We build and sell robot cells for handling and polishing metal parts. We need our own floor-mounted six-axis robot arm, delivered with its floor plate and an air-operated gripper.

1. Volume: 1000 a year. Mid-priced: cost counts, but not ahead of service life.
2. Payload 50 kg at the tool face, gripper included. Reach 2050 mm from the vertical axis to the wrist centre.
3. The last three axes must bear load moments of 206, 206 and 127 N m.
4. The base must turn 180° either way. The elbow needs at least 230° of travel, to work behind the robot without turning the base. The two rolling wrist axes need 300° either way, the bending one 110°.
5. Speeds: at least 150°/s on the first three axes, 220°/s on the next two and 300°/s on the last.
6. Repeatability within ±0.1 mm.
7. The first three axes need mechanical end stops that survive a fully loaded run-in at full speed. The arm must not drop when power fails.
8. Polishing dust and splashes: IP54.
9. Tool face to ISO 9409-1-100-6-M8. Supply is 400 V three-phase from a separate cabinet, and air at 5 bar. Tools need a 24 V signal socket and an air outlet on the arm.
10. Parts weigh up to 15 kg and hang by a parallel neck 48 mm wide and up to 45 mm high, free underneath and open from the side. They must not fall if air or current fails.
11. Floor plate within 1100 × 900 mm, on concrete. Everything delivered, without the cabinet, weighs at most 800 kg.
12. A failed motor should be replaceable in the cell without separating the arm's joints.

We machine, turn, cut gears, fold and weld sheet, and assemble. Suppliers offer iron and aluminium castings, forgings, die castings, extrusions, mouldings, heat treatment, grinding, circuit boards and the usual catalogue drives and bearings.

## Design

**What the stretched arm asks**

1. **Link lengths.** The shoulder sits 150 mm ahead of the vertical axis. The lower arm is 870 mm, and the forearm 1016 mm with a 170 mm rise at the elbow. Reach is 150 + 870 + √(170² + 1016²) = 2050 mm.

2. **Gravity sizes J2 and J3.** With the flange 175 mm beyond the wrist centre, the payload alone puts 490 N × 2.075 m = 1017 N m on J2 and 490 × 1.205 = 590 N m on J3. With the arm's own weight I estimate 2760 and 1030 N m. The reducers are rated 3100 and 1100 N m. J3 has only 7% in hand, which I accepted at first because a larger unit would ride on J2. The wrist moment allows the payload's centre 206 / 490 = 0.42 m from the J5 axis. At full stretch J3 would then need about 1030 + 490 × 0.245 = 1150 N m, which is past its rating.

3. **Acceleration sizes J1.** The stretched inertia is about 590 kg m² (estimate), so the 6000 N m peak gives 6000 / 590 = 10 rad/s². Full speed takes 0.3 s.

**Where the motors and cables go**

4. **A plain serial arm, no parallel link.** A link would let the J3 drive sit on the turret, and would take J3's 1030 N m off J2. But a parallelogram cannot pass its dead points, so it stays under 180° of elbow travel, and the brief asks for 230°. The direct elbow has 262° between its buffers.

5. **Wrist motors in the elbow.** Motors at the wrist would take power cables across J4, which turns 360° either way. Two concentric shafts, for J5 and J6, run through the forearm instead, and the electric harness ends at the elbow.

6. **An offset wrist.** A forked in-line wrist would spare J4 the payload's 490 × 0.15 = 74 N m. It needs two aligned seats and a slot in which the 132 mm J6 reducer can swing. Beside the forearm, the wrist hangs on the J5 reducer's own bearing, needs no second seat opposite and bends 125° either way. J4 is rated 280 N m against 206 plus about 21 for the wrist's weight.

7. **Hollow J1 and J3.** Their motors stand 144 and 84 mm off the axis, so the harness passes through the middle. Acetal liners of 60 and 44 mm bore keep cables off the steel. J2 takes its motor on the axis, because the harness enters the arm from the other side.

**Six gear trains**

8. **Ratios follow the motors.** J1 is 34.5 × 115/29 = 137:1, J2 137:1 and J3 37.4 × 88/24 = 137:1. At 175°/s that is 4000 rpm. J4 and J5 are 106:1 for 250°/s, J6 74:1 for 355°/s, at about 4400 rpm.
   - J2: 30 N m at stall × 137 × 0.85 = 3490 N m.
   - J3: 11 × 137 × 0.85 = 1280 N m.
   - J4 and J5 are rated 280 and 250 N m, J6 150.
   - If all wrist axes run flat out in the adverse sense, the J5 motor needs 4413 + 108 = 4521 rpm and the J6 motor 4356 + 99 + 99 = 4554, and both have 4500. The controller trims that move.

9. **Ground gears.** The motor-stage gears are 16MnCr5, hobbed, case-hardened and ground. With 0.08 mm of backlash, J1 adds 0.08 × 2050 / 115 / 34.5 = 0.04 mm at full reach.

10. **Wrist motors that come out singly.** The coaxial gears have 67, 62 and 57 teeth, largest in front. The J4 pinion sits 68.25 mm from the axis and passes the J5 gear with 68.25 − 48 − 19.5 = 0.75 mm between tips. The J5 pinion passes the J6 gear with the same gap.

11. **A slim J6 shaft.** It is 14 mm thick inside the J5 tube. Simply supported over 848 mm it would whirl near 2350 rpm, too close to its 1900. A needle cage and a ball bearing 79 mm apart hold its front end nearly rigid, which raises this to an estimated 3400 rpm.

**Flanges that hold by friction**

12. Dowels only locate. Slip torque is screws × least preload × 0.15 × radius, with preloads estimated after tightening scatter:
   - J2 case, 16 M12: 16 × 37 kN × 0.15 × 0.155 m = 13.8 kN m; peak 6.5.
   - J3 case, 10 M10: 10 × 22 × 0.15 × 0.102 = 3.4; peak 2.6.
   - J3 carrier, 12 M12: 12 × 37 × 0.15 × 0.061 = 4.1; peak 2.6.
   - J5 case, 12 M5: 12 × 6 × 0.15 × 0.064 = 0.69; peak 0.56.
   - J6 case, 12 M5, tightened less: 12 × 4.7 × 0.15 × 0.058 = 0.49; peak 0.38.
   - Tool flange, 8 M8: 8 × 16 × 0.15 × 0.024 = 0.46; peak 0.38.

   These faces stay bare and are degreased. At a friction of 0.10 the J3 case would hold only 2.2 kN m, and the J5 case, J6 case and tool flange would slip at their peaks too. Before release 0.13 must be proved on these faces, or they need friction shims.

**Iron below the elbow, aluminium beyond**

13. Turret and lower arm are ductile iron, the base cast iron. The arm's waist is a box of about 168 × 110 mm with 10 to 11 mm walls; 2760 N m over 240 cm³ gives 12 MPa. Stiffness governs, and aluminium would bend more than twice as far. Past the elbow weight matters more, so housing, forearm, knuckle and wrist body are A356. At the forearm's neck the payload, with its centre 420 mm past J5, gives 490 × 635 / 28 500 = 11 MPa, even without the ribs.

**A stop for a full turn**

14. A fixed J1 stop loses its own width: 24 mm of dog and 24 mm of stop at 200 mm radius cost 14°, before any buffer. A lever that the dog swings aside meets a polyurethane block half a degree past 180°, either way. It absorbs about 110 J, the loaded arm at 35°/s. J2 and J3 have round polyurethane buffers. Every motor has a spring-applied brake.

**Dust, air and the hanging part**

15. Gasketed covers close over the motors, and lip seals and O-rings keep grease in. A rotary union feeds the gripper, so J6 turns freely. The gripper's hoses coil round the forearm to allow J4 its turns.

16. Two stainless pins with 20 mm shanks and 48 mm flanges close on the neck. The shanks are 50 mm long, for its height of up to 45 mm. The gap between shanks runs from 42 to 54 mm. Even fully open, the flanges leave only 26 mm, so each reaches 11 mm under the neck. Current opens the jaws; without air a spring holds 300 N. At 900 N on its tip, a shank sees about 900 × 50 / 776 = 58 MPa.

**Making it, 1000 a year**

- Large bodies and cast covers: sand castings with cores, mostly with 1° draft and 3 mm of stock on machined faces. Weldments would need jigs and stress relief for every robot.
- Lids, panels, shelf and apron: laser-cut sheet, folded where needed. The tub round the shoulder motors is welded from such sheets.
- Shafts, pipes, liners, adapter, tool flange and pins: turned. Stop bridge, lever, dog and jaws: milled. Gaskets: die-cut.
- Bought: servo motors, cycloidal reducers, mitre gears, bearings, seals, buffers, connectors, union and gripper.

**Putting it together**

1. Fit the stop, J1 reducer, cable pipe and centre gear to the base; lower the turret on.
2. Add the J1 motor, the tub, then the J2 reducer and motor.
3. Bolt on the lower arm, then the elbow with the J3 reducer; add its pipe and motor.
4. Push the built forearm into the elbow and fit its three motors; add the wrist and tool flange.
5. Fit the elbow case, draw in the harness with its plugs, close the clamps at mid-travel, then the covers.
6. Bolt the robot to its anchored plate; add gripper, shelf and hoses.

**Check against the brief**

The changes needed before release are not yet in the model: it still has the J3 reducer rated 1100 N m, the J1 stop and the J2 and J3 buffers described above, and it lacks the J1 absorber, the gripper's two stops at the neck's ends and a milled opening for the J3 motor.

- Volume: met by the processes chosen, for about four robots a working day. Cost: not costed; suppliers' prices are still needed.
- Payload and reach: reach met, 2050 mm. With the 50 kg centred at the tool face J2 is met, 3100 N m against 2760. J3 isn't shown: its 1030 N m is an estimate, too near 1100 until the arm is weighed. With the load's centre 420 mm from J5 at full stretch, missed: J3 needs about 1150 N m and is rated 1100, so such loads must stay short of full stretch until J3 has a reducer rated for the 1280 N m that its motor holds, which it needs before release. Its extra weight rides on J2, which has 3100 − 2760 − 120 = 220 N m left, if the weighed arm bears out the estimates. The J3 reducer's size needs the supplier's confirmation.
- Wrist moments: met by rating; J4 has 280 N m against 227, J5 250 against 206 plus about 12 for its own weight (estimate), J6 150 against 127.
- Travel: met; J1 ±180°, elbow 260° under control against 230°, J4 and J6 ±360° against 300°, J5 ±125° against 110°. Hose life on J4 is to be tested: the coil bends close to its limit and is a wear part.
- Speeds: met by gearing and motor speed; 175, 250 and 355°/s against 150, 220 and 300, each axis alone. Raising the stretched, loaded arm at 150°/s takes 2760 × 2.62 / 0.85 = 8.5 kW from J2's 5.5 kW motor, which it can give only for moments: how long and how often must be worked out from its torque curve, then tested.
- Repeatability: to be tested.
- End stops: missed. At full speed J1 carries ½ × 590 × 3.05² = 2750 J, which bends lever and dog. The payload alone brings J2 ½ × 50 × 2.075² × 3.05² = 1000 J and J3, at 1.205 m, 340 J, where J1's block takes 110 J. Before release J1 needs an absorber for its energy and the drive's push, with lever, dog and base to match, and J2 and J3 need bigger buffers and seats, for whole energies still to be worked out, all proved by run-ins at full speed with the load 420 mm from J5. Until then the controller's limits must prevent a full-speed run-in, and nobody may be within reach of the running arm, as a fault can carry it past them.
- Holding without power: to be tested. Every motor has a brake, and J2's must hold up to (2760 + 120) / 137 = 21 N m.
- IP54: to be tested.
- Tool face, supplies and outlets: met; six M8 on a 100 mm circle with a 63 H7 recess, 400 V and air sockets on the base, a 24 V socket and an air outlet on the elbow.
- Part retention: met while it hangs. Sideways along the neck, missed under hard braking: 15 kg × 10 rad/s² × 2.05 m = 308 N, where at a friction of 0.15 the pins hold 2 × 900 × 0.15 = 270 N, and 90 N without air. Before release the gripper needs a fixed stop at the neck's near end, where the pins slide on, and at the far end, since that stop must first pass along the neck, a sprung one that only the opening jaws draw back. The buyer must give the neck's length, and the grip must be tested under hard braking with the air off.
- Floor plate: met, 970 × 780 mm within 1100 × 900. Its six M20 anchors are still to be worked out for the buyer's concrete. Mass: about 725 kg as drawn, against 800; the changes before release may add 75 kg at most, and must be weighed up.
- Motor replacement: met for J4 to J6, with wrist and load propped, as the brake leaves with the motor. Met for J1 once the tub is off, and for J2 with the arm propped. J3, with the forearm propped, leaves through the elbow lid's cast opening with under 1 mm to spare, which a sand casting's tolerance can use up: the opening must be milled to size, then tried.
- Service life: not shown; for reducers, gears and bearings it must be calculated from the buyer's duty cycle.
- Harness life: to be tested. J3 twists it 130° over 317 mm, or 410° a metre, where the encoder cables bear about 430. The test must also set when to renew it.

design.py (build123d, millimetres) builds the pieces and their assembly, and ends with product, the parts list, where each made piece names the folder of its shop programs. Part 1 of 5:

FILE: design.py
"""Six-axis floor robot, 50 kg at 2050 mm, with offset wrist, gasketed motor covers and a pneumatic pin gripper."""
import functools
import math

from build123d import *


# ---- Axes and pose
SHOULDER = (150, 565)  # J2: ahead of J1, above the mounting face
ARM_LENGTH, ELBOW_RISE, FOREARM_LENGTH, WRIST_OFFSET, FLANGE_REACH = 870, 170, 1016, 150, 175
BASE_TURN, ARM_LEAN, FOREARM_PITCH, TOOL_TURN = 15, 26.5, 6.5, 24
DRAFT, STOCK, LEAD_IN = 1, 3, 0.5
PITCH = {3: 0.5, 4: 0.7, 5: 0.8, 6: 1, 8: 1.25, 10: 1.5, 12: 1.75, 16: 2, 20: 2.5}
CAP_HEAD = {3: (5.5, 2.5), 4: (7, 3), 5: (8.5, 4), 6: (10, 5), 8: (13, 6), 10: (16, 8), 12: (18, 10), 16: (24, 14), 20: (30, 17)}  # ISO 4762: head, key
KEYS = {12: (4, 1.8), 16: (5, 2.3), 19: (6, 2.8), 25: (4, 1.8), 32: (10, 3.3), 42: (8, 3.3), 65: (8, 3.3)}  # bore: key width, depth in the hub; hollow shafts take smaller keys
PRESS = 0.02  # interference of the ground gear seats; a key carries the torque and a circlip holds the gear
# DIN 471, and DIN 472 for the 26 bore: thickness, groove diameter, groove width, lug, back, eye
CIRCLIPS = {10: (1, 9.6, 1.1, 3.3, 1.8, 1.5), 12: (1, 11.5, 1.1, 3.3, 1.8, 1.7), 17: (1, 16.2, 1.1, 3.8, 2.3, 1.7), 25: (1.2, 23.9, 1.3, 4.4, 3, 2),
            26: (1.2, 27.2, 1.3, 4.5, 2.8, 2), 42: (1.75, 39.5, 1.85, 6.5, 4.5, 2.5), 65: (2.5, 62, 2.65, 7.8, 6.3, 3)}
CORD, CORD_GAP, CORD_GROOVE = 2, 1.5, 2.7  # O-rings are squeezed by a quarter, under the end of a spigot or in a groove


def polar(radius, angles, centre=(0, 0)):
    return [(centre[0] + radius * math.cos(math.radians(a)), centre[1] + radius * math.sin(math.radians(a))) for a in angles]


def bolt_circle(diameter, count, first=0, centre=(0, 0)):
    return polar(diameter / 2, [first + 360 * k / count for k in range(count)], centre)


def grid(us, vs):
    return [(u, v) for u in us for v in vs]


def moved(points, by):
    return [(u + by[0], v + by[1]) for u, v in points]


def both_sides(points):
    return [*points, *[(u, -v, *more) for u, v, *more in reversed(points)]]


# ---- Floor plate and base
FLOOR, FLOOR_THICK = (-540, 430, -390, 390), 25
ANCHORS = both_sides([(365, -268), (292, -348), (-470, -348)])  # rear pair
BASE_PLAN = both_sides([(-278, -195), (-140, -195), (-95, -266), (88, -266), (100, -190), (226, -178)])
BASE_DECK, BASE_TOP, BASE_CEILING, BASE_WALL, BASE_SIDE, BASE_BACK = 185, 215, 180, 20, 260, -272
BASE_FEET, FOOT_HEIGHT, FOOT_BOLTS = [(150, 258), (-292, -200)], 30, grid((226, -260), (-236, 236))
BASE_LUGS, LUG_HEIGHT, LUG_BOLTS = [(80, 190), (-230, -130)], 134, grid((157, -194), (-220, 220))
SIDE_PLATE, SIDE_SCREWS = (-68, 62, 36, 164), grid((-58, 52), (46, 154))
PANEL, PANEL_SCREWS, PANEL_THICK, WINDOW_LAND = (-166, 166, 16, 170), [*grid((-157, -62, 62, 157), (24, 162)), *grid((-157, 157), (93,))], 3, 17
POWER_SOCKET, SIGNAL_SOCKET, AIR_INLET, BATTERY_BOX, EARTH_STUD = (30, 128), (30, 58), (130, 93), (-106, 93), (132, 130)
SOCKET_WINDOW, SOCKET_SCREWS, BATTERY_SCREWS = (113, 36), grid((-65, 65), (-16, 16)), grid((0,), (-40, 40))  # bulkhead housing of size 24 B
INLET_SCREWS = [*moved(SOCKET_SCREWS, POWER_SOCKET), *moved(SOCKET_SCREWS, SIGNAL_SOCKET), *moved(BATTERY_SCREWS, BATTERY_BOX)]
APRON, APRON_HEIGHT, APRON_FOOT, APRON_SCREWS = (-520, -270, 274), 190, 30, grid((-490, -320), (-291, 291))
# J1 stop: a dog under the turret swings the round nose of a lever aside, until it meets a buffer half a degree past 180 either way
# The buffer takes 110 J in 10 mm: the stretched, loaded arm at 35 degrees a second. At 183.3 the lever lies on a toe of the steel bridge, its nose 10 inside the dog.
# The drive's peak torque then stresses nose and dog to 280 MPa. A blow at full speed bends both, and they are renewed.
# From the other side the dog's flat meets the nose at 44 degrees to its path, and pushes it back without a spring.
STOP_PIVOT, STOP_PIN, STOP_HUB, STOP_REACH, STOP_NOSE, STOP_SWING, STOP_SOLID = (-243, 0), 20, 42, 51, 24, 30, 45
LEVER_LIFT, LEVER_WEB, LEVER_HUB, LEVER_NOSE = 2, 26, 45, 51
BRIDGE, BRIDGE_HEIGHT, BRIDGE_SEAT, BRIDGE_TOE, BRIDGE_BOLTS = (-264, -222, -100, 100), 70, 183, -246, grid(STOP_PIVOT[:1], (-82, 82))
J1_BUFFER, J1_BUFFER_AT = (44, 28, 44), (-198, 197)
STOP_LUG, LUG_TOP = (-225, -172, STOP_REACH * math.sin(math.radians(STOP_SWING)) + STOP_NOSE / 2 + J1_BUFFER[2], 112), 211
WITNESS_PAD, WITNESS_TOP = (-22, 22, -186, -160), 202
DOG, DOG_STEM, DOG_TIP, DOG_FLANGE, DOG_SCREWS = (181, 219, -68, 68), 24, 214, 258, grid((196,), (-57, -25, 25, 57))

# ---- J1: hollow reducer, centre gear and cable pipe
J1_FACE, J1_RING, J1_SPIGOT, J1_PILOT, J1_PIPE, J1_BOLT_SEAT = 280, 394, 300, 140, (68, 75), 300
# The case bolts keep 80 from the motor's axis, outside its seat and the grease chamber
J1_CARRIER_BOLTS, J1_CASE_BOLTS = bolt_circle(210, 9), polar(166, (30, 52, 77, 103, 128, 150, 165, 210, 270, 285, 308, 330))
TRAY_BOLTS, RING_HOLES = J1_CASE_BOLTS[2:4], polar(187, (30, 45, 60, 120, 135, 150, 165, 203, 300, 315, 330))
J1_GEAR_BOLTS, J1_PIPE_SCREWS, J1_PIPE_TOP = bolt_circle(108, 6), bolt_circle(100, 4, 45), 354
J1_LINER, LINER_BELL, LINER_FLANGE, LINER_SCREWS = 60, 13, 6, bolt_circle(100, 4)
J1_MODULE, J1_TEETH, J1_GEAR_AT, J1_RATIO = 2, (115, 29), 316, 34.5
J1_MOTOR = polar(J1_MODULE * sum(J1_TEETH) / 2, [240])[0]

# ---- Turret, its cable way and its motor covers
DECK, CHAMBER_TOP, WALL_BACK, WALL_FRONT, WALL_ROUND = 378, 340, -20, 12, 352
WALL_OUTLINE = [(-172, 292), (186, 292), (196, 372), (240, 425), (150, 690), (33, 699), (-128, 622), (-172, 575)]
MOTOR_PAD = [(-120, 290), (-25, 290), (26, 348), (26, 385), (-172, 385, 2), (-172, 348)]
PAD_CHAMFERS = [(*polar(188, pair),) for pair in ((222, 250), (250, 280))]
GUSSET, GUSSET_WIDTH = [(-185, 291), (-130, 291), (-130, 352), (-168, 352), (-185, 304)], 62
TRAY, TRAY_WAY, TRAY_TOP, TRAY_SEAT, TRAY_END = (-86, 71, 338, 407), (-58, 46, 356, 420), 400, 84, 249
TRAY_LID, TRAY_BUTTRESS, TRAY_END_SCREWS = 3, 132, grid((-72, 59), (358, 386))
TRAY_LID_SCREWS = [*grid((-72,), (100, 200)), *grid((59,), (178, 224))]  # the front pair stands clear of the arm's hub
# The lug of the lower arm meets a buffer within a degree past each limit of J2
J2_BUFFER, BUFFER, BUFFER_SEAT = (50, 30), (-102, 41), 598
FRONT_BUFFER = Plane((224, BUFFER[1], 318), (0, 1, 0), Vector(1, 0, 0).rotate(Axis.Y, -24))
DOG_EAR = [(165, 275), (224, 275), (212, 308), (165, 308)]
BUFFER_PADS = [([(125, 285), (242, 285), (214, 348), (125, 348)], 58), ([(130, 287), (240, 287), (220, 331), (130, 331)], 67)]
WALL_BOSSES, WALL_PAD = polar(155, (22.5, 67.5, 112.5), SHOULDER), [*polar(181, (50, 63), SHOULDER), *polar(165, (63, 50), SHOULDER)]
WALL_RELIEF, WALL_LAND = 4, 666  # the crown of the wall is cast thicker, and faced round its bosses where the bolt holes come out
WALL_FACING = [(-20, 660), (70, 660), (100, 680), (128, 680), (150, 714, 14), (172, 680), (200, 680), (230, 660), (320, 660), (320, 760), (-20, 760)]
GUARD, GUARD_DEPTH, GUARD_PLATE = [(-78, 348, 16), (64, 348, 16), (*SHOULDER, 68), (10, 520, 44), (-68, 436, 26)], 62, 6
GUARD_SCREWS, GUARD_BOSSES, GUARD_RIB = [(-82, 428), (103, 411), (185, 608)], (180, -45, 51), [(77, 344, 9), (180, 494, 9)]
RIM_TILT, RIM_TOP = 35, (-43, 670)
TUB = [(-158, DECK), (190, DECK), (260, 484), (260, 662), (40, 662), (-203, 556), (-203, 433)]
TUB_BACK = WALL_BACK - 2
TUB_WING, TUB_SHEET, TUB_FLANGE, TUB_SCREWS = [(-167, TUB_BACK), (-203, -60)], 2, 6, [(45, -112), (84, -88)]
TUB_HEEL, DECK_LEDGE, STRIP = (-164, DECK + TUB_SHEET), (-37, 384.5), (10, 3)  # the tub's edges stay 2 from the turret, and step over the ledge at its wall
TUB_LUGS, LUG_REACH = [(1, 0.55), (4, 0.2), (4, 0.72)], 18  # side of the tub and share of its length
RIM_SCREWS = [(36, 670), (119, 670), (160, 670), (201, 670), (266, 668), (269, 607), (269, 544), (269, 481), (232, 424), (195, 371), (107, 370),
              (20, 370), (-72, 370), (-162, 371), (-210, 432), (-212, 495), (-211, 560), (-131, 596), (-49, 632)]
COVER_SIDE, COVER_RIDGE, COVER_TAIL, COVER_NOSE, COVER_WALL, GASKET = -297, 46, (-198, -221, 598), [(222, -297), (258, -252)], 4, 1.5
GASKET_SHUT = 0.8 * GASKET
SPONGE, SPONGE_SHUT, SCREW_PAD = 4, 2.8, 10  # closed-cell gaskets take up the unevenness of the cast window seats; the plates are screwed tight onto pads

# ---- J2 and lower arm
J2_SPIGOT, J2_FLANGE, J2_FACE, J2_PILOT, J2_MOTOR_SEAT, J2_RATIO, J2_ZERO = 284, 18, 100, 100, -18, 137, 56
J2_CASE_BOLTS, J2_CARRIER_BOLTS = bolt_circle(310, 16, 11.25), polar(110, [0, 25, 155, 180, 205, 230, 257, 283, 310, 335, 76, 104])
ARM_OUTLINE = [(0, 0, 165), (686, 410, -600), (484, 690, -400), (0, ARM_LENGTH, 113), (-382, 660, -300), (-582, 385, -500)]
ARM_SIDE = [(45, -200, 0), (162, -200, 0), (162, 150, 300), (239, 400, 300), (239, 1020, 0), (128, 1020, 0), (128, 430, 500), (45, 140, 300)]
ARM_PARTING, ARM_WALL, ARM_OUTER, ARM_WEB, ARM_DUCT, ARM_WINDOW = 144, 10, 240, 130, 124, (-42, 42, 88, 262)
ARM_LUG, LUG_FACE = [(65, 168), (112, 140), (116, 160), (86, 180), (80, 212), (99, 264), (96, 278), (65, 278)], 20
HUB_RECESS, DUCT_BOX, ARM_SCOOP, ARM_PLAQUE = J2_SPIGOT + 8, (-71, 71, 76, 300), [(-112, 790), (-78, 680), (-52, 745), (-52, 790)], (-22, 34, 662, 694)
DUCT_LID, DUCT_SCREWS = (-59, 59, 72, 278), grid((-52, 52), (82, 175, 268))
ARM_CAP, CAP_WINDOW = [(66, 756, 8), (0, ARM_LENGTH, 105), (-66, 756, 8)], [(-20, 767, 13), (20, 767, 13), (0, ARM_LENGTH, 88)]
ARM_CAP_SCREWS = [*polar(98, (-10, 40, 90, 140, 190), (0, ARM_LENGTH)), (-60, 758), (60, 758)]
CAP_PLUG, CAP_PLUG_AT = 16, (-62, 902)

# ---- J3 and elbow
# The reducer is 88 long and weighs 18 kg, as its 1100 N m ask; a third of it lies in a recess of the arm's head
J3_SEAT, J3_FLANGE, J3_FACE, J3_WEB, J3_SPIGOT, J3_PILOT, J3_PIPE, HEAD_RECESS = 82, 30, 160, 178, 170, 80, (48, 52), 194
J3_CASE, J3_CASE_BOLTS, J3_CARRIER_BOLTS, J3_PIPE_SCREWS = 222, bolt_circle(204, 10, 18), bolt_circle(122, 12, 45), bolt_circle(92, 4)
# The flanks of all motor-stage gears are ground after hardening, to ISO 1328 grade 6, for 8 to 12 m/s
MODULE, PINION_TEETH, J3_TEETH, GEAR_WIDTH = 1.5, 24, 88, 14
J3_MOTOR, J3_MOTOR_SEAT, J3_GEAR_AT, J3_RATIO = (-MODULE * (J3_TEETH + PINION_TEETH) / 2, 0), 37, 62, 37.4
J3_FLOOR, J3_GEAR_SEAT, J3_SEAL, J3_ZERO = 55, 65, J3_SEAT - 3, 12
# J3 stop: two buffers on a block of the elbow meet two lands of the lower arm at these angles, counted from the forearm square to the arm
J3_STOPS, J3_BUFFER, STOP_BLOCK, BLOCK_FACE = (-71, 191), (40, 25), (147, 210, 70, 137), 162
J3_BUFFERS = [((169, STOP_BLOCK[2]), 270), ((STOP_BLOCK[0], 115), 180)]  # seat, and the way the buffer points
LID = [(-180, 40, 24), (-133, -125, 95), (133, -77, 10), (133, 24, 10), (-13, 106, 24), (-99, 103, 24)]
LID_SCREWS = [(-168, 38), (-95, 94), (-15, 97), (56, 57), (124, 19), (124, -69), (32, -86), (-58, -102), (-139, -62)]
CASE_SEAM, CASE_END, CASE_FRONT, CASE_SCREWS = 44, -182, 180, [(-166, 16), (-134, -80), (160, -66), (160, 14)]
CASE_EAR = [(-36, 171), (-11, 192), (2, 176), (-23, 155)]
NOSE_BOX, NOSE_END, NOSE_SCREWS = (60, 185, -80, 58), -167, grid((-156, -62, 32), (-66, 44))
OUTLET_PANEL, OUTLET_WINDOW, TOOL_SOCKET, AIR_OUTLET, SPARE_OUTLET = (-165, 42, -74, 52), (-146, 22, -56, 34), (-25, 14), (-10, -28), (9, -6)
CHEEK = [(-188, 42), (-100, 28), (110, 28), (211, 62), (211, 272), (86, 272)]
ELBOW_PARTING, ELBOW_LEFT, ELBOW_RIGHT, ELBOW_FRONT, MOTOR_WALL = 59, 120, -112, 205, (125, 137)
ELBOW_WAIST, WAIST_OUTLINE = 156, [(60, 273), (102, 226, 50), (102, 139, 8), (180, 138), (180, 273)]
ELBOW_NECK, NECK_ROUND, NECK_BOSS = 186, 188, 30
HOOD_FOOT, HOOD_SLOPE, HOOD_SIDES, HOOD_BACK = (-184, 42), 40, [((0, -96), (100, -96)), ((84, 88), (178, 125)), ((196, 125), (300, 101)), ((0, 124), (100, 124))], [(-121, 95), (-105, 238), (-69, 268)]
HOOD_RIM = [(10, -160), (30, -174), (110, -174), (228, -111), (353, -111), (353, 119), (250, 126), (130, 126), (10, 119)]
HOOD_CASE_SCREWS, HOOD_ELBOW_SCREWS = [(20, -140), (20, -25), (98, -164), (152, -140), (212, -109), (300, -103)], [(20, 110), (100, 111), (304, 111)]

# ---- J4, forearm and wrist
# The wrist gears grow by five teeth from the motors forward, so that each pinion slides past the tips of the gears before its own
WRIST_TEETH, WRIST_MOTOR_ANGLE = {4: 67, 5: 62, 6: 57}, {4: 45, 5: 135, 6: 225}
WRIST_MOTORS = {axis: polar(MODULE * (teeth + PINION_TEETH) / 2, [WRIST_MOTOR_ANGLE[axis]])[0] for axis, teeth in WRIST_TEETH.items()}
WRIST_GEAR_AT, WRIST_RATIO = {4: 182, 5: 160, 6: 140}, {4: 38, 5: 41, 6: 31}
J4_SEAT, J4_FLANGE, J4_FACE, J4_SPIGOT, J4_CASE_BOLTS, J4_CARRIER_BOLTS = 228, 16, 286, 110, bolt_circle(168, 12), bolt_circle(102, 8, 22.5)
ADAPTER_SINK = (16, 11)  # counterbore for the head and washer of a carrier screw
FOREARM_ROOT, FOREARM_END, FOREARM_TUBE, FOREARM_PILOT, ROOT_FLANGE, END_FLANGE = 321, 874, 116, 76, 22, 18
ROOT_BOLTS, END_BOLTS = bolt_circle(138, 12), polar(47, [a + b for a in (45, 135, 225, 315) for b in (-11, 11)])
NECK_END, NECK_RIB, J4_ZERO, J6_ZERO = FOREARM_END - FOREARM_LENGTH, 26, 45, 60
NECK_POCKETS = [polar(63.5, (a - 8, a + 8)) for a in (45, 135, 225, 315)]
KNUCKLE_LID, KNUCKLE_FACE = [(32, -36), (32, 36), (-48, 36), (-72, 0), (-48, -36)], 47
KNUCKLE_WINDOW, KNUCKLE_SCREWS = (-34, 22, -22, 22), [(24, -28), (24, 28), (-44, 28), (-62, 0), (-44, -28)]
J5_SEAT, J5_FACE, J5_HUB, J5_HUB_FACE, WRIST_SPIGOT = 46, 98, 144, 118, 90
WRIST_RIB, WRIST_PAD = (24, 66, -125, -112), (22, 62, -174, -134)
WRIST_PLUG = -180  # the grease inlet lies on the J5 axis: a mandrel through it backs the cross shaft while its inner mitre is pressed on
J5_CASE_BOLTS, J5_CARRIER_BOLTS = bolt_circle(128, 12, 15), polar(41, (76, 104, 152, 180, 208, 256, 284))
J5_CASE_GRIP, J5_CASE_SINK = 17, 5  # the heads lie flush, and the screws take the whole thickness of the knuckle's flange
J6_SEAT, J6_CASE, J6_FACE, J6_CASE_BOLTS, J6_CARRIER_BOLTS = 98, 41, 150, bolt_circle(116, 12, 15), bolt_circle(48, 8, 7.5)
BIG_MITRE, SMALL_MITRE = (2, 32, 11, 25, 38, 52, 31), (1.5, 22, 7, 12, 22, 25, 13.5)  # module, teeth, face, bore, hub, back and front from the apex
SHIM = 0.5  # each mitre lies between two packs of 0.1 shims; moving shims from one to the other sets the mesh to 0.1 of backlash
BIG_SEAT, SMALL_SEAT = [(mitre[6] - SHIM, mitre[5] + SHIM) for mitre in (BIG_MITRE, SMALL_MITRE)]  # circlip and shoulder, from the apex
SPACER = (FOREARM_END + 16, FOREARM_LENGTH - BIG_SEAT[1] - 13)  # between the inner rings in the cartridge, faced to match its shoulders
CROSS_BEARINGS, NEEDLES = (54, 100.6), (15, 21, 12)  # the cross shaft floats in the needles; the J5 carrier shuts its ball bearing in
J5_LANDS, ADAPTER_SEAL = (28, 34), 12  # lip seals keep the grease of elbow and wrist out of the forearm
NOSE_BEARING, KNUCKLE_NOSE = (40, 48), 56  # this bearing locates the J6 shaft; the rear one floats as the forearm warms
NEEDLE_CAGE = (14, 18, 10)  # K14x18x10 in the tip of the J5 shaft carries the J6 shaft beside its mitre; it is packed with grease and shut in by the seal
J5_SHAFT_TIP, CARTRIDGE_SEAL, J4_RING_SEAL = FOREARM_LENGTH - BIG_SEAT[0] + 3.5, 22, -3.5
J5_SHAFT_TAIL, INNER_SEAL, MITRE_KEY = WRIST_GEAR_AT[5] - 3.5, (NEEDLE_CAGE[0], 20, 3), 6.5
RACE = (J5_SHAFT_TIP - INNER_SEAL[2] - NEEDLE_CAGE[2], J5_SHAFT_TIP - INNER_SEAL[2])  # both shafts are hardened and ground here
RACE_BORE = NEEDLE_CAGE[1] + PRESS  # 18 F6, which the pressed-on mitre closes to G6
MAIN_BEARINGS = {1: (280, 300, 226, 246), 2: (252, 268, 60, 80), 3: (160, 174, 92, 146), 4: (132, 144, 262, 276), 5: (100, 108, 58, 66), 6: (80, 96, 120, 132)}  # bore, track, from, to
# Grease goes in on the motor's side of each reducer, passes between its discs and leaves by a hole in the carrier's face: radius and angle
DRAINS, DRAIN, DRAIN_SEAL = {1: (88, 100), 2: (82, 0), 3: (64, 180), 4: (42, 315), 5: (18.5, 45), 6: (35, 120)}, 5, 6
BEARINGS = {"608": (8, 22, 7), "6000": (10, 26, 8), "6203": (17, 40, 12), "6006": (30, 55, 13)}
FLANGE_BOLTS, FLANGE_DOWEL = bolt_circle(100, 6, 30), (50, 0)  # ISO 9409-1-100-6-M8

# ---- Servo motors: flange, its thickness, bolt circle, screw, pilot, shaft, shaft length, ends of stator, brake and encoder
MOTORS = {"Main": (174, 14, 200, 12, 114.3, 32, 60, 125, 170, 210), "Shoulder": (174, 14, 200, 12, 114.3, 32, 60, 165, 210, 250),
          "Elbow": (110, 10, 130, 8, 95, 19, 27, 155, 190, 215), "Wrist": (80, 8, 90, 5, 70, 16, 37, 105, 135, 160)}
SHAFT_ENDS = {32: ("Large", 8, 20, 42, 4), 19: ("Medium", 6, 16, 24, 2), 16: ("Small", 5, 12, 21, 2)}  # washer, its screw and that one's length, its diameter and thickness
WRIST_SOCKET, WRIST_SOCKET_TURN = (31, 0), {4: -90, 5: 0, 6: 0}  # M17, 630 V
SHAFT_SHOULDER, MOTOR_PILOT = 3, 2.5
# Holes by which iron pieces are screwed to the fixture
FIXTURE = {"gear": bolt_circle(170, 4), "turret": polar(166, (41, 139, 296, 319))}
# The harness is held by rubber-lined clamps on both sides of each joint
POST, POST_LENGTH, CABLE_CLAMPS, CLAMP_TAB = (6.4, 12), {"Long": 60, "Short": 12}, {"Base": 22, "Arm": 18, "Motor": 12}, 2.4
BASE_RIB, RIB_FOOT, BASE_CLAMP = (-14, 14, -168, -154), 62, grid((0,), (74, 96 + CABLE_CLAMPS["Base"]))  # faces a side window; the loop of J1 pulls both ways, so it has two ears
DECK_POST, WALL_POST, GUARD_POST, ARM_POST = (50, -66), (84, 428), (22, 432), (20, 205)
BRACKET_SEAT, BRACKET_THICK, BRACKET_CLAMP, BRACKET_SCREWS = -152, 4, -130, [(24, -58), (46, -58)]
BASE_EARTHS, ARM_EARTH, TOOTHED_WASHER, RING_TERMINAL = [(-96, 0), (-74, 62)], (-20, 205), (6.4, 11, 0.7), 1  # earth screws on bare, machined faces
# Every bolted joint of the chain is centred by its pilot and clocked by a dowel: place, diameter, length
DOWELS = {"J1 carrier": (polar(105, [20]), 8, 18), "J1 case": ([(166, 0)], 8, 18), "J2 case": ([(155, 0)], 8, 18), "J2 carrier": (polar(110, [50]), 8, 18),
          "J3 case": (polar(102, [72]), 8, 18), "J3 carrier": ([(61, 0)], 8, 18), "J4 case": (polar(84, [255]), 6, 40), "J4 carrier": ([(51, 0)], 8, 18),
          "root": (polar(69, [15]), 8, 18), "neck": ([(0, -47)], 8, 18), "J5 case": ([(64, 0)], 5, 12), "J5 carrier": ([(41, 0)], 8, 18),
          "J6 case": ([(58, 0)], 5, 12), "J6 carrier": ([(-38, 0)], 8, 18), "elbow case": ([(160, -36), (-20, -99)], 5, 12)}
ZERO_HOLE = (4, 6)  # one each side of every joint: the two pins of the mastering gauge drop in when the axis is at zero
WASHERS = {8: (8.4, 15, 1.6), 10: (10.5, 18, 1.6)}  # ISO 7092, under the heads that bear on aluminium

# ---- Tool and its equipment
UNION_RING, UNION_END, GRIPPER, GRIPPER_END = (181, 205), 235, (124, 50), 309
GRIPPER_SCREWS, JAW, JAW_SPACING, JAW_STROKE, JAW_SCREWS = grid((-22, 22), (-19, 19)), (48, 44, 47), 62, 6, grid((-17, 17), (0,))
JAW_HOLES = grid((-8, 8), (14,))
FINGER, FINGER_DISC, FINGER_SOCKET, SLIDE = (20, 50), (48, 5), 24, 44  # the whole shank stands in the jaw, so its screw takes no bending
STAY_PAD, STAY_ROD, STAY_SCREWS = -178, -79, grid((18, 40), (-12, 12))
SHELF_TOP, SHELF_SIDE, SHELF_BACK, SHELF_THICK = 314, 70, -140, 3
SHELF_OUTLINE = [(178, 68), (95, 68), (28, 108), (2, 200), (-50, 262), (-70, 280)]
SHELF_HOLES = [(-36, 258), (-2, 219), (20, 183), (29, 148), (36, 116), (60, 98), (119, 79), (162, 79)]
CLIPS = {"Small clip": (6.2, {0: 150, 1: 120, 4: 115, 6: 175}), "Large clip": (10.6, {7: 180})}  # bore; the hole of the shelf and the slope of the cable
SHELF_SCREWS, BOX_SCREWS = [(142, 123), (60, 120)], [(110, 250), (160, 186)]
BOX, BOX_DEPTH, BOX_LID, BOX_LID_SCREWS = (40, 180, 160, 274), 56, 10, grid((48, 172), (168, 266))
BOX_GLANDS, GLAND_DEPTH = [("-X", 40, 236), ("-Z", 160, 67), ("-Z", 160, 140)], 30
BOARD, BOARD_AT, BOARD_SCREWS, BOARD_TERMINALS = (60, 40), (128, 218), grid((-26, 26), (-16, 16)), grid((-23,), (-6, 6))
REGULATOR, VALVE, HOSE_GUIDE, UNIT_SCREWS = (-92, 36), (-42, -52), (150, -10), grid((0,), (-27, 27))
AIR_SCREWS = [p for at in (REGULATOR, VALVE, HOSE_GUIDE) for p in moved(UNIT_SCREWS, at)]
CLAMP_STATIONS, CLAMP_SEAT, CLAMP_SCREWS = (424, 754), 60, (-7, 7)
CLAMP_SLANTS = (-30, 0)  # the insert has two ways: the hoses cross the first clamp aslant, as they come off their coil
WALL_PLUGS, ELBOW_PLUG = [(SHOULDER[0], 688), (276, 540)], (160, 190)

# ---- Features. Each machined one is noted in CUTS, from which the programs take their sizes.
CUTS = []
WAYS = {"+X": (1, 0, 0), "-X": (-1, 0, 0), "+Y": (0, 1, 0), "-Y": (0, -1, 0), "+Z": (0, 0, 1), "-Z": (0, 0, -1)}


def piece(maker):
    """Builds a piece once and keeps its list of cuts."""
    @functools.cache
    @functools.wraps(maker)
    def once(*size):
        CUTS.clear()
        part = maker(*size)
        once.cuts = list(CUTS)
        return part
    return once


def side(way, level=0):
    """The plane that faces that way at that coordinate. Points on it are the other two coordinates, in their order."""
    normal = Vector(WAYS[way])
    return Plane(Vector(*map(abs, normal)) * level, (0, 1, 0) if way[1] == "X" else (1, 0, 0), normal)


def hand(plane):
    return -1 if sum(plane.y_dir) < 0 else 1


def spot(plane, point):
    return plane.location * Pos(point[0], point[1] * hand(plane))


def laid(plane, face):
    face = face if hand(plane) > 0 else face.rotate(Axis.X, 180)
    return plane * (face if face.normal_at().Z > 0 else -face)


def chained(arcs):
    """The face inside arcs (start, middle, end) and the lines between them."""
    edges, run = [], [p for arc in arcs for p in arc]
    if sum(a.cross(b).Z for a, b in zip(run, run[1:] + run[:1])) < 0:
        arcs = [arc[::-1] for arc in reversed(arcs)]
    for (a, m, b), following in zip(arcs, arcs[1:] + arcs[:1]):
        if (a - b).length > 1e-6:
            edges.append(Edge.make_three_point_arc(a, m, b))
        if (following[0] - b).length > 1e-6:
            edges.append(Edge.make_line(b, following[0]))
    return Face(Wire(edges))


def outline(points, radius=0, grow=0):
    """A polygon with rounded corners; a third number is that corner's own radius. grow moves every side outward."""
    corners, arcs = [Vector(*p[:2]) for p in points], []
    turn = math.copysign(1, sum(a.cross(b).Z for a, b in zip(corners, corners[1:] + corners[:1])))
    for k, corner in enumerate(corners):
        a, b = (corners[k - 1] - corner).normalized(), (corners[(k + 1) % len(corners)] - corner).normalized()
        half, middle, convex = math.acos(max(a.dot(b), -1)) / 2, a + b, math.copysign(1, b.cross(a).Z) * turn
        if middle.length < 1e-6:
            continue
        r = points[k][2] if len(points[k]) > 2 else radius
        r, middle = r and max(r + grow * convex, 2), middle.normalized()
        corner -= middle * (convex * grow / math.sin(half))
        arcs.append((corner + a * (r / math.tan(half)), corner + middle * (r / math.sin(half) - r), corner + b * (r / math.tan(half))))
    return chained(arcs)


def belt(circles, grow=0):
    """The outline that runs anticlockwise round circles (u, v, radius); a negative radius is a hollow."""
    rounds = [(Vector(u, v), r + grow) for u, v, r in circles]
    leaves = [math.atan2((d - c).Y, (d - c).X) - math.acos((r - s) / (d - c).length) for (c, r), (d, s) in zip(rounds, rounds[1:] + rounds[:1])]
    arcs = []
    for k, (c, r) in enumerate(rounds):
        sweep = (leaves[k] - leaves[k - 1]) % math.tau - (math.tau if r < 0 else 0)
        arcs.append(tuple(c + Vector(math.cos(leaves[k - 1] + sweep * f), math.sin(leaves[k - 1] + sweep * f)) * r for f in (0, 0.5, 1)))
    return chained(arcs)


def oblong(u0, u1, v0, v1, radius=0, grow=0):
    return outline([(u0, v0), (u1, v0), (u1, v1), (u0, v1)], radius, grow)


def centred(width, height, at=(0, 0), radius=0):
    return oblong(at[0] - width / 2, at[0] + width / 2, at[1] - height / 2, at[1] + height / 2, radius)


def disc(diameter, at=(0, 0)):
    return Face(Wire.make_circle(diameter / 2, Plane((*at, 0))))


def flats(across, count, at=(0, 0)):
    return outline(bolt_circle(across / math.cos(math.pi / count), count, 180 / count, at))


def pierced(face, diameter, points, *windows):
    return face.cut(*[disc(diameter, p) for p in points], *windows).faces()[0]


def boss(plane, face, height, draft=0, mode=Mode.ADD):
    return extrude(laid(plane, face), amount=height, taper=draft, mode=mode)


def web(parting, face, y0, y1, mode=Mode.ADD):
    """A body from y0 to y1 with draft both ways from the parting."""
    with BuildPart() as body:
        boss(side("+Y", parting), face, y1 - parting, DRAFT)
        boss(side("-Y", parting), face, parting - y0, DRAFT)
    add(body.part, mode=mode)


def blend(builder, radius):
    """Fillets the corners in which the last feature meets the casting."""
    fillet(builder.edges(Select.NEW), radius)


def spun(profile, plane=Plane.XY, at=(0, 0), radius=0, mode=Mode.ADD):
    """A body of revolution about the plane's normal, from points (radius, height)."""
    axis = Plane(spot(plane, at))
    revolve(axis.location * (Plane.XZ * outline(profile, radius)), Axis(axis.origin, axis.z_dir), mode=mode)


def steps(start, outside, inside=()):
    """The profile of a stepped round: each (diameter, end) follows the last from start."""
    walls = []
    for run in (outside, inside or [(0, outside[-1][1])]):
        levels = [start, *(end for _, end in run)]
        walls.append([(d / 2, z) for k, (d, _) in enumerate(run) for z in levels[k:k + 2]])
    return walls[0] + walls[1][::-1]


def turned(start, outside, inside=(), taper=None):
    """A turned body with a lead-in on every outer edge. taper: the length and depth of a longer one at the far end, for a lip seal."""
    corners, profile = [Vector(*p) for p in steps(start, outside, inside)], []
    for k, corner in enumerate(corners):
        a, b = corners[k - 1] - corner, corners[(k + 1) % len(corners)] - corner
        edge, leads = corner.X > 0 and b.cross(a).Z > 0, taper if taper and k == 2 * len(outside) - 1 else (LEAD_IN, LEAD_IN)
        profile += [(p.X, p.Y) for p in ([corner + leg.normalized() * lead for leg, lead in zip((a, b), leads) if leg.length > lead] if edge else [corner])]
    contoured(profile)


def contoured(profile):
    spun(profile)
    CUTS.append(dict(kind="turned", profile=profile))


def sunk(plane, points, profile):
    tool = Solid.revolve(Plane.XZ * outline(profile), 360, Axis.Z)
    add([tool.moved(spot(plane, p)) for p in points], mode=Mode.SUBTRACT)


def skim(plane, face, height=8):
    """Mills away what stands above the plane inside the outline."""
    boss(plane, face, height, mode=Mode.SUBTRACT)
    CUTS.append(dict(kind="skim", plane=plane, face=laid(plane, face), height=height))


def bore(plane, diameter, depth, points=((0, 0),), fit=False):
    """A flat-bottomed round pocket; a fit is finished to H7 and has a lead-in."""
    r, lead = diameter / 2, LEAD_IN * fit
    sunk(plane, points, [(0, -depth), (r, -depth), *([(r, -lead)] if fit else []), (r + lead, 0), (0, 0)])
    CUTS.append(dict(kind="bore", plane=plane, d=diameter, depth=depth, points=points, fit=fit))


def spotface(plane, diameter, points=((0, 0),), height=8):
    bore(plane.offset(height), diameter, height, points)


def back_face(plane, neck, width):
    """The seat for screw heads behind a flange, cut down to the neck."""
    sunk(plane, [(0, 0)], steps(-width, [(neck + 40, 0)], [(neck, 0)]))
    CUTS.append(dict(kind="back face", plane=plane, d=neck, width=width, points=[(0, 0)]))


def back_pockets(plane, cutter, width, passes):
    """Seats for screw heads behind a flange, between its ribs: a disc cutter runs from one point of each pass to the other."""
    for ends in passes:
        boss(plane, belt([(*at, cutter / 2) for at in ends]), -width, mode=Mode.SUBTRACT)
    CUTS.append(dict(kind="back pockets", plane=plane, d=cutter, width=width, points=[at for ends in passes for at in ends]))


def drill(plane, diameter, depth, points):
    sunk(plane, points, [(0, -depth - 1 - 0.18 * diameter), (diameter / 2, -depth - 1), (diameter / 2, 0), (0, 0)])
    CUTS.append(dict(kind="drill", plane=plane, d=diameter, depth=depth + 1, points=points))


def ream(plane, diameter, depth, points=((0, 0),)):
    """An H7 hole that is drilled and reamed in a jig."""
    sunk(plane, points, [(0, -depth - 0.3 * diameter), (diameter / 2, -depth), (diameter / 2, 0), (0, 0)])
    CUTS.append(dict(kind="ream", plane=plane, d=diameter, depth=depth, points=points))


def dowel_hole(joint, plane, centre=(0, 0), between=0):
    """Takes half of the dowel, less what lies between the two faces."""
    points, diameter, length = DOWELS[joint]
    ream(plane, diameter, (length - between) / 2 + 1, moved(points, centre))


def tap(plane, size, depth, points):
    """Metric coarse threads, drilled two pitches deeper."""
    core, drilled = (size - PITCH[size]) / 2, depth + 2 * PITCH[size]
    sunk(plane, points, [(0, -drilled - 0.36 * core), (core, -drilled), (core, -depth), (size / 2, -depth), (size / 2, 0), (0, 0)])
    CUTS.append(dict(kind="tap", plane=plane, d=size, depth=depth, drilled=drilled, points=points))


def groove(seat, root, z0, z1, plane=Plane.XY):
    """A groove in a shaft, or a recess in a bore."""
    (low, high), (inside, outside) = sorted((z0, z1)), sorted((root, seat + math.copysign(1, seat - root)))
    sunk(plane, [(0, 0)], steps(low, [(outside, high)], [(inside, high)]))
    CUTS.append(dict(kind="groove" if root < seat else "recess", plane=plane.offset(high), d=root, seat=seat, width=round(high - low, 2), span=(low, high), points=[(0, 0)]))


def circlip_groove(seat, z, way, plane=Plane.XY):
    """Lies beside the face at z of what it holds."""
    groove(seat, CIRCLIPS[seat][1], z, z + way * CIRCLIPS[seat][2], plane)


def cord_groove(seat, z, plane=Plane.XY):
    groove(seat, seat - 2 * CORD_GAP, z - CORD_GROOVE / 2, z + CORD_GROOVE / 2, plane)


def grease_ports(ports):
    """M10, drilled through to the chamber."""
    core = 10 - PITCH[10]
    for plane, length in ports:
        sunk(plane, [(0, 0)], [(0, -length - 0.3 * core), *steps(-length, [(core, -14), (10, 0)])[:-1]])
        CUTS.append(dict(kind="port", plane=plane, d=10, depth=14, drilled=length, points=[(0, 0)]))


def drain_at(axis, centre=(0, 0)):
    return polar(DRAINS[axis][0], DRAINS[axis][1:], centre)


def drain_hole(axis, plane, depth, centre=(0, 0)):
    """Leads from the carrier's hole, round which an O-ring lies, to the drain port."""
    bore(plane, DRAIN_SEAL + 2 * CORD, CORD_GAP, drain_at(axis, centre))
    drill(plane.offset(-CORD_GAP), DRAIN, depth - CORD_GAP - 1, drain_at(axis, centre))


def keyway(diameter, z0, z1):
    width, depth = KEYS[diameter]
    boss(side("+Z", z0), oblong(0, diameter / 2 + depth, -width / 2, width / 2), z1 - z0, mode=Mode.SUBTRACT)
    CUTS.append(dict(kind="keyway", d=diameter, w=width, to=diameter / 2 + depth, span=(z0, z1)))


def key_seat(diameter, z):
    """For a parallel key 4 x 4 x 10, DIN 6885 A."""
    skim(side("+X", diameter / 2 - 2.5), centred(4, 10, (0, z), 2), 3)


def fitted_key(diameter, z0, z1):
    width, depth = KEYS[diameter]
    boss(side("+Z", z0), oblong(diameter / 2 - 2, diameter / 2 + depth - 0.3, -width / 2, width / 2), z1 - z0)


def flank(module, teeth, radius, backlash):
    """Half the angle that an involute tooth of 20 degrees spans at that radius."""
    involute = lambda r: math.tan(a := math.acos(min(module * teeth / 2 * math.cos(math.radians(20)) / r, 1))) - a
    return (math.pi * module / 2 - backlash) / (module * teeth) + involute(module * teeth / 2) - involute(radius)


def cut_teeth(module, teeth, z0, z1, backlash=0.04):
    pitch = module * teeth / 2
    root, tip = pitch - 1.25 * module, pitch + 1.1 * module
    foot = max(root + 0.1, pitch * math.cos(math.radians(20)))
    at = lambda r, way: Vector(r, 0).rotate(Axis.Z, 180 / teeth + way * (180 / teeth - math.degrees(flank(module, teeth, r, backlash))))
    rising, falling = [tuple(at(r, way) for r in (foot, pitch, tip)[::-way]) for way in (-1, 1)]
    gap = chained([(at(root, -1),) * 3, rising, falling, (at(root, 1),) * 3])
    extrude([Pos(0, 0, z0) * gap.rotate(Axis.Z, 360 * k / teeth) for k in range(teeth)], amount=z1 - z0, dir=(0, 0, 1), mode=Mode.SUBTRACT)
    CUTS.append(dict(kind="teeth", module=module, teeth=teeth, span=(z0, z1), backlash=backlash))


def developed(path, thick):
    """Unrolls the underside of a strip that is bent with an inner radius of one thickness: each leg's straight (from, to, its first corner) and each bend."""
    legs, bends, u, lost = [], [], 0, 0
    runs = [Vector(*b) - Vector(*a) for a, b in zip(path, path[1:])]
    for run, following in zip(runs, runs[1:] + runs[-1:]):
        angle = math.atan2(run.cross(following).Z, run.dot(following))
        setback = (2 if angle > 0 else 1) * thick * math.tan(abs(angle) / 2)
        legs.append((u, u + run.length - lost - setback, u - lost))
        u, lost = legs[-1][1] + abs(angle) * 1.38 * thick, setback
        bends.append((legs[-1][1], u, math.degrees(angle)))
    return legs, bends[:-1]


def sheet(plane, flat, thick, bends=()):
    """A blank, folded at bends (from, to, angle) that run along its second axis."""
    place, start = plane.location, -2000
    for u0, u1, angle in [*bends, (2000, 2000, 0)]:
        for leg in (flat & oblong(start, u0, -2000, 2000)).faces():
            add(Solid.extrude(leg, (0, 0, thick)).moved(place))
        if angle:
            axis = Axis((u0, 0, 2 * thick if angle > 0 else -thick), (0, -math.copysign(1, angle), 0))
            for zone in (flat & oblong(u0, u1, -2000, 2000)).faces():
                section = side("+X", u0) * oblong(zone.bounding_box().min.Y, zone.bounding_box().max.Y, 0, thick)
                add(Solid.revolve(section, abs(angle), axis).moved(place))
            place, start = place * Pos(axis.position) * Rot(0, -angle, 0) * Pos(-axis.position) * Pos(u0 - u1, 0), u1
    CUTS.append(dict(kind="sheet", plane=plane, flat=flat, thick=thick, bends=bends))


def gasket(face, hole, screws, window, thick=GASKET):
    with BuildPart() as flat:
        sheet(Plane.XY, pierced(face, hole, screws, window), thick)
    return flat.part


def facet(a, b, c, inside):
    normal = (Vector(b) - Vector(a)).cross(Vector(c) - Vector(a))
    return Plane(a, z_dir=normal if normal.dot(Vector(a) - Vector(inside)) > 0 else -normal)


def faceted(facets, inset=0):
    """The convex body behind these planes."""
    body = Solid.make_box(2000, 2000, 2000, Plane((-1000, -1000, -1000)))
    for plane in facets:
        body = body.split(plane.offset(-inset), Keep.BOTTOM)
    return body


def motor_bolts(size, at=(0, 0)):
    return bolt_circle(MOTORS[size][2], 4, 45, at)


def clamp_eye(size):
    """The middle of the bundle, from the clamp's screw."""
    return CABLE_CLAMPS[size] / 2 + 11, CABLE_CLAMPS[size] / 2 + 3


def radial(angle, radius, z):
    """A port in a round wall; its first axis lies along the wall's."""
    out = Vector(1, 0, 0).rotate(Axis.Z, angle)
    return Plane(out * radius + Vector(0, 0, z), (0, 0, 1), out)


def drain_port(axis, radius, z):
    return [(radial(DRAINS[axis][1], radius, z), radius - DRAINS[axis][0] + DRAIN / 2)]


# Ports with sunk plugs: mouth and length. On the motor's side a chamber has its inlet, and a vent for the first filling
J1_PORTS = [(radial(angle, 150.5, 326), 32) for angle in (140, 315)]
ELBOW_PORTS = [(Plane(spot(side(way, level), at)), length) for way, level, at, length in (("+X", CASE_FRONT, (66, -8), 112), ("-Z", -113.5, (20, 66), 50), ("+X", ELBOW_FRONT, (92, 84), 30))]
J6_PORTS = [(Plane(spot(side("+X"), (-WRIST_OFFSET, 0)) * radial(285, 58, 72.5).location), 20)]
# Every drain lies beyond its reducer
J1_DRAIN, J4_DRAIN, J5_DRAIN, J6_DRAIN = drain_port(1, 170.5, BASE_TOP - 14), drain_port(4, 78, 12), [(side("-Z", -53), 18)], drain_port(6, 62.5, 10)
J2_DRAIN = [(Plane(spot(side("+Y", ARM_WEB + STOCK), drain_at(2)[0])), 20)]
J3_DRAIN = [(Plane(spot(side("-X", -ARM_OUTLINE[3][2]), (J3_FACE + 9, ARM_LENGTH))), ARM_OUTLINE[3][2] - DRAINS[3][0] + DRAIN / 2)]


# ---- Floor plate and base
@piece
def make_floor_plate():
    with BuildPart() as plate:
        sheet(Plane.XY, oblong(*FLOOR, 10), FLOOR_THICK)
        top = side("+Z", FLOOR_THICK)
        drill(top, 22, FLOOR_THICK, ANCHORS)
        tap(top, 20, FLOOR_THICK + 5, FOOT_BOLTS)
        tap(top, 6, 14, APRON_SCREWS)
    return plate.part

@functools.cache
def base_body():
    with BuildPart() as base:
        sole, deck = side("+Z", -STOCK), side("+Z", BASE_DECK)
        boss(sole, outline(BASE_PLAN, 22), BASE_DECK + STOCK, DRAFT)
        fillet(base.edges().group_by(Axis.Z)[-1], 12)
        spun([(0, 170), (172, 170), (172, 184), (168, BASE_TOP + STOCK), (0, BASE_TOP + STOCK)])
        blend(base, 4)
        for way in (-1, 1):
            for x0, x1 in BASE_FEET:
                boss(sole, oblong(x0, x1, 160 * way, 268 * way, 28), FOOT_HEIGHT + 2 * STOCK, 2)
            for x0, x1 in BASE_LUGS:
                boss(sole, oblong(x0, x1, 165 * way, 250 * way, 10), LUG_HEIGHT + 2 * STOCK, DRAFT)
            boss(deck, oblong(*STOP_LUG[:2], (STOP_LUG[2] - STOCK) * way, (STOP_LUG[3] + STOCK) * way, 8), LUG_TOP - BASE_DECK, 2)
        boss(deck, oblong(*WITNESS_PAD, 4), WITNESS_TOP - BASE_DECK, 2)
    return base.part


BASE_WINDOWS = [(side("-X", BASE_BACK), PANEL, PANEL_SCREWS), (side("-Y", -BASE_SIDE), SIDE_PLATE, SIDE_SCREWS), (side("+Y", BASE_SIDE), SIDE_PLATE, SIDE_SCREWS)]


@functools.cache
def base_room():
    with BuildPart() as room:
        sole = side("+Z", -STOCK)
        boss(sole, outline(BASE_PLAN, 40, -BASE_WALL), BASE_DECK - BASE_WALL + STOCK, 1.5)
        fillet(room.edges().group_by(Axis.Z)[-1], 8)
        boss(side("+Z", 150), disc(298), BASE_CEILING - STOCK - 150, 3)
        for x0, x1 in BASE_LUGS:
            boss(sole, oblong(x0 + 18, x1 - 18, -228, 228, 12), LUG_HEIGHT - 44, 1.5)
        for plane, seat, pads in BASE_WINDOWS:
            boss(plane, pierced(oblong(*seat, 9, 2), SCREW_PAD, pads), SPONGE_SHUT)
            boss(plane.offset(SPONGE_SHUT), oblong(*seat, 9, 2), 8 - SPONGE_SHUT)
            boss(plane.offset(-24), oblong(*seat, 30, -WINDOW_LAND), 24)
        boss(side("+Z", RIB_FOOT), oblong(*BASE_RIB, 3), BASE_DECK - RIB_FOOT, mode=Mode.SUBTRACT)
    return room.part


@piece
def make_base():
    with BuildPart() as base:
        add(base_body())
        add(base_room(), mode=Mode.SUBTRACT)
        ceiling, top = side("-Z", BASE_CEILING), side("+Z", BASE_TOP)
        skim(side("-Z"), oblong(-380, 350, -360, 360, 45), STOCK + 1)
        spotface(ceiling, 280, height=STOCK + 1)
        tap(ceiling, 6, 14, J1_PIPE_SCREWS + BASE_EARTHS)
        skim(top, disc(500), STOCK + 1)
        bore(top, J1_PILOT, 6, fit=True)
        bore(top.offset(-6), J1_PIPE[1], BASE_TOP - BASE_CEILING - 5, fit=True)
        drill(top, 17.5, BASE_TOP - BASE_CEILING, J1_CARRIER_BOLTS)
        dowel_hole("J1 carrier", top)
        drain_hole(1, top, 14)
        grease_ports(J1_DRAIN)
        ream(side("-Y", WITNESS_PAD[2]), *ZERO_HOLE, [(0, WITNESS_TOP - 8)])
        spotface(side("+Z", FOOT_HEIGHT), 42, FOOT_BOLTS)
        drill(side("+Z", FOOT_HEIGHT), 22, FOOT_HEIGHT, FOOT_BOLTS)
        spotface(side("+Z", LUG_HEIGHT), 36, LUG_BOLTS)
        tap(side("+Z", LUG_HEIGHT), 16, 34, LUG_BOLTS)
        stop, rear, front = side("+Z", BRIDGE_SEAT), BRIDGE[0] - 5, BRIDGE[1] + 3
        skim(stop, outline(both_sides([(rear, -118), (front, -118), (front, -STOP_LUG[2], 0), (-162, -STOP_LUG[2]), (-177, -20)]), 6.5), LUG_TOP - BRIDGE_SEAT + 1)
        for way, facing in ((-1, "-Y"), (1, "+Y")):
            skim(side("+Z", BASE_DECK + 1), oblong(STOP_LUG[0] - 12, STOP_LUG[1] + 12, way * STOP_LUG[3], way * (STOP_LUG[3] + 24), 11), LUG_TOP - BASE_DECK)
            drill(side(facing, way * (STOP_LUG[3] + STOCK)), 9, STOP_LUG[3] - STOP_LUG[2] + 2 * STOCK, [J1_BUFFER_AT])
        bore(stop, STOP_PIN, 12, [STOP_PIVOT], fit=True)
        tap(stop, 12, 24, BRIDGE_BOLTS)
        tap(side("-Y", BASE_RIB[2]), 6, 16, BASE_CLAMP)
        for plane, _, screws in BASE_WINDOWS:
            tap(plane.offset(SPONGE_SHUT), 6, 27, screws)
    return base.part


@piece
def make_side_plate():
    with BuildPart() as plate:
        sheet(Plane.XY, pierced(oblong(*SIDE_PLATE, 9), 6.6, SIDE_SCREWS), 6)
    return plate.part


@piece
def make_side_gasket():
    return gasket(oblong(*SIDE_PLATE, 9), SCREW_PAD + 0.4, SIDE_SCREWS, oblong(*SIDE_PLATE, 30, -WINDOW_LAND), SPONGE)


@piece
def make_panel_gasket():
    return gasket(oblong(*PANEL, 9), SCREW_PAD + 0.4, PANEL_SCREWS, oblong(*PANEL, 30, -WINDOW_LAND), SPONGE)


@piece
def make_connector_panel():
    with BuildPart() as panel:
        windows = [*(centred(*SOCKET_WINDOW, at, 3) for at in (POWER_SOCKET, SIGNAL_SOCKET)), disc(14.5, AIR_INLET), disc(24, BATTERY_BOX), *(disc(4.5, at) for at in INLET_SCREWS)]
        sheet(Plane.XY, pierced(oblong(*PANEL, 9), 6.6, [*PANEL_SCREWS, EARTH_STUD], *windows), PANEL_THICK)
    return panel.part


@piece
def make_apron():
    """The dust cover over the plugs behind the base."""
    x0, x1, half = APRON
    path = [(-half - APRON_FOOT, 0), (-half, 0), (-half, APRON_HEIGHT), (half, APRON_HEIGHT), (half, 0), (half + APRON_FOOT, 0)]
    legs, bends = developed(path, 2)
    holes = [(y - path[0][0] if y < 0 else legs[-1][2] + y - half, -x) for x, y in APRON_SCREWS]
    with BuildPart() as apron:
        sheet(Plane((0, path[0][0], 0), (0, 1, 0), (0, 0, 1)), pierced(oblong(0, legs[-1][1], -x1, -x0, 5), 7, holes), 2, bends)
    return apron.part


@piece
def make_stop_bridge():
    """The toes in its window have the slope of the lever's flanks at the end of the swing."""
    facing = math.radians(STOP_SOLID) + math.acos((STOP_HUB - STOP_NOSE) / 2 / STOP_REACH)
    toe = lambda x: (x, ((x - STOP_PIVOT[0]) * math.cos(facing) - STOP_HUB / 2) / math.sin(facing))
    with BuildPart() as bridge:
        boss(Plane.XY, oblong(*BRIDGE), BRIDGE_HEIGHT)
        skim(side("-Z", 48), outline(both_sides([(BRIDGE[0] - 25, -62), (BRIDGE_TOE, -62), (*toe(BRIDGE_TOE), 2), toe(BRIDGE[1] + 35)]), 11), 48)
        bore(side("+Z", BRIDGE_HEIGHT), 20, 13, BRIDGE_BOLTS)
        drill(side("+Z", BRIDGE_HEIGHT - 13), 13.5, BRIDGE_HEIGHT - 13, BRIDGE_BOLTS)
        bore(side("+Z", BRIDGE_HEIGHT), STOP_PIN, 23, [STOP_PIVOT], fit=True)
    return bridge.part


@piece
def make_stop_pivot():
    with BuildPart() as pivot:
        turned(-11, [(STOP_PIN + 2 * PRESS, 0), (30, LEVER_LIFT - 0.1), (STOP_PIN - 0.08, BRIDGE_HEIGHT + 2)])
    return pivot.part


@piece
def make_stop_lever():
    plan, waste = belt([(0, 0, STOP_HUB / 2), (STOP_REACH, 0, STOP_NOSE / 2)]), oblong(-50, STOP_REACH + 42, -50, 50, 11)
    with BuildPart() as lever:
        boss(Plane.XY, plan, LEVER_NOSE)
        skim(side("+Z", LEVER_HUB), pierced(waste, STOP_NOSE, [(STOP_REACH, 0)]), LEVER_NOSE - LEVER_HUB)
        skim(side("+Z", LEVER_WEB), pierced(waste, STOP_NOSE, [(STOP_REACH, 0)], disc(STOP_HUB)), LEVER_HUB - LEVER_WEB)
        skim(side("+Z", -0.5), waste.cut(plan).faces()[0], LEVER_WEB + 0.5)
        skim(side("-Z"), waste)
        ream(side("+Z", LEVER_HUB), STOP_PIN, LEVER_HUB + 2)
    return lever.part


@piece
def make_stop_dog():
    with BuildPart() as dog:
        boss(side("+Z", DOG_TIP), oblong(*DOG), J1_FACE - DOG_TIP)
        for way in (-1, 1):
            skim(side("-Z", DOG_FLANGE), oblong(DOG[0] - 25, DOG[1] + 25, way * DOG_STEM / 2, way * (DOG[3] + 25), 11), DOG_FLANGE - DOG_TIP)
        drill(side("-Z", DOG_FLANGE), 13.5, J1_FACE - DOG_FLANGE, DOG_SCREWS)
    return dog.part


# ---- J1
@piece
def make_j1_pipe():
    with BuildPart() as pipe:
        top = J1_PIPE_TOP - BASE_CEILING
        turned(-8, [(116, 0), (J1_PIPE[1] - 0.06, top)], [(J1_PIPE[0], top)], taper=(6, 2))
        drill(side("-Z", -8), 6.6, 8, J1_PIPE_SCREWS)
        tap(side("-Z", -8), 5, 10, LINER_SCREWS)
    return pipe.part


@piece
def make_j1_liner():
    """The braided bundles of J1 turn in it. It is flared at both ends and stands proud of the pipe, so that they touch no steel."""
    r, seat, top = J1_LINER / 2, J1_PIPE[0] / 2 - 0.1, J1_PIPE_TOP - BASE_CEILING + 14
    mouth, lip = polar(LINER_BELL, range(180, 271, 15), (r + LINER_BELL, 0)), r + LINER_BELL + 1
    with BuildPart() as liner:
        contoured([(lip - LEAD_IN, -LINER_BELL), (lip, LEAD_IN - LINER_BELL), (lip, -LINER_FLANGE), (57, -LINER_FLANGE), (60, 3 - LINER_FLANGE), (60, 0), (seat, 0),
                   (seat, top - 1), (seat - 0.4, top), (r + 2.8, top), (r + 1.5, top - 2), (r + 0.5, top - 6), (r, top - 14), *mouth])
        drill(side("-Z", -LINER_FLANGE), 11, LINER_FLANGE, J1_PIPE_SCREWS)
        drill(side("-Z", -LINER_FLANGE), 5.5, LINER_FLANGE, LINER_SCREWS)
    return liner.part


@piece
def make_j1_gear():
    with BuildPart() as gear:
        turned(0, [(J1_MODULE * (J1_TEETH[0] + 2), 20)], [(86, 20)])
        drill(side("+Z", 20), 9, 20, FIXTURE["gear"])
        bore(side("+Z", 20), 14, 9, J1_GEAR_BOLTS)
        drill(side("+Z", 11), 9, 11, J1_GEAR_BOLTS)
        cut_teeth(J1_MODULE, J1_TEETH[0], 0, 20)
    return gear.part


@piece
def make_j1_pinion():
    shaft, length = MOTORS["Main"][5:7]
    with BuildPart() as pinion:
        turned(0, [(48, length - 22), (J1_MODULE * (J1_TEETH[1] + 2), length)], [(shaft, length)])
        keyway(shaft, 0, length)
        cut_teeth(J1_MODULE, J1_TEETH[1], length - 22, length)
    return pinion.part


# ---- Turret
def tub_lug(corner, share):
    """The place of a lug's screw, and the slope of the tub's wall there."""
    run = Vector(*TUB[corner + 1]) - Vector(*TUB[corner])
    slope = math.degrees(math.atan2(run.Y, run.X))
    return polar(LUG_REACH, [slope + 90], tuple(Vector(*TUB[corner]) + run * share))[0], slope


LUG_SCREWS, LUG_SLOPES = zip(*(tub_lug(*lug) for lug in TUB_LUGS))


@functools.cache
def turret_body():
    with BuildPart() as turret:
        spun([(0, 270), (J1_RING / 2, 270), (J1_RING / 2, 297, 5), (150, 309, 8), (150, 355, 20), (124, 390), (0, 390)])
        web(0, oblong(-250, 250, J1_FACE - 5.5, DECK + 5), -210, 210, Mode.INTERSECT)
        web(0, outline(WALL_OUTLINE, 12), WALL_BACK, WALL_FRONT + STOCK)
        web(0, disc(WALL_ROUND, SHOULDER), WALL_BACK, WALL_FRONT + STOCK)
        with BuildPart():
            boss(side("-Y"), outline(MOTOR_PAD, 8), 218, DRAFT)
            for a, b in PAD_CHAMFERS:
                split(bisect_by=facet((*a, 298), (*b, 298), (1.25 * a[0], 1.25 * a[1], 338), (0, 0, DECK)), keep=Keep.BOTTOM)
        boss(side("+Y"), oblong(*TRAY, 7), TRAY_END + STOCK, DRAFT)
        blend(turret, 5)
        boss(side("-Y"), outline(GUSSET, 5), GUSSET_WIDTH, DRAFT)
        boss(side("+Y"), oblong(TRAY[0] - 5, TRAY_WAY[0] - 12, 296, TRAY_TOP - 2, 4), TRAY_BUTTRESS, DRAFT)
        for x, _ in TRAY_BOLTS:  # ribs that wall the bolts' wells off from the outside
            boss(side("+Y"), oblong(x - 19, x + 19, 290, 352, 5), 183, DRAFT)
        boss(side("+Y"), oblong(BUFFER[0] - 27, BUFFER[0] + 27, 350, BUFFER_SEAT + 4, 6), 48, DRAFT)
        boss(side("+Y", 47), oblong(BUFFER[0] - 26, BUFFER[0] + 26, 340, BUFFER_SEAT + 22), 18, 42)
        boss(side("+Y", WALL_FRONT + STOCK), oblong(BUFFER[0] - 30, BUFFER[0] + 30, BUFFER_SEAT + 3, 660), 60, -DRAFT, Mode.SUBTRACT)
        web(0, outline(DOG_EAR, 3), *DOG[2:])
        for corners, width in BUFFER_PADS:
            boss(side("+Y"), outline(corners, 5), width, DRAFT)
        web(0, outline(WALL_PAD, 2), WALL_BACK, WALL_FRONT + STOCK)
        for land in (disc(WALL_ROUND - 4, SHOULDER) & oblong(0, 300, WALL_LAND, 760), disc(24, WALL_PLUGS[1]), disc(30, WALL_BOSSES[0])):
            boss(side("-Y", WALL_BACK), land, WALL_RELIEF, 5)
        for at in LUG_SCREWS:
            boss(side("-Y", WALL_BACK), disc(20, at), WALL_BACK - TUB_BACK, 10)
        boss(side("-Y", TRAY_END + 9), oblong(*TRAY_WAY, 8, 4), TRAY_END + 9, DRAFT, Mode.SUBTRACT)
        boss(side("+Y", WALL_BACK - 1), oblong(*TRAY_WAY[:2], 386, TRAY_WAY[3], 8), 23, DRAFT, Mode.SUBTRACT)
    return turret.part
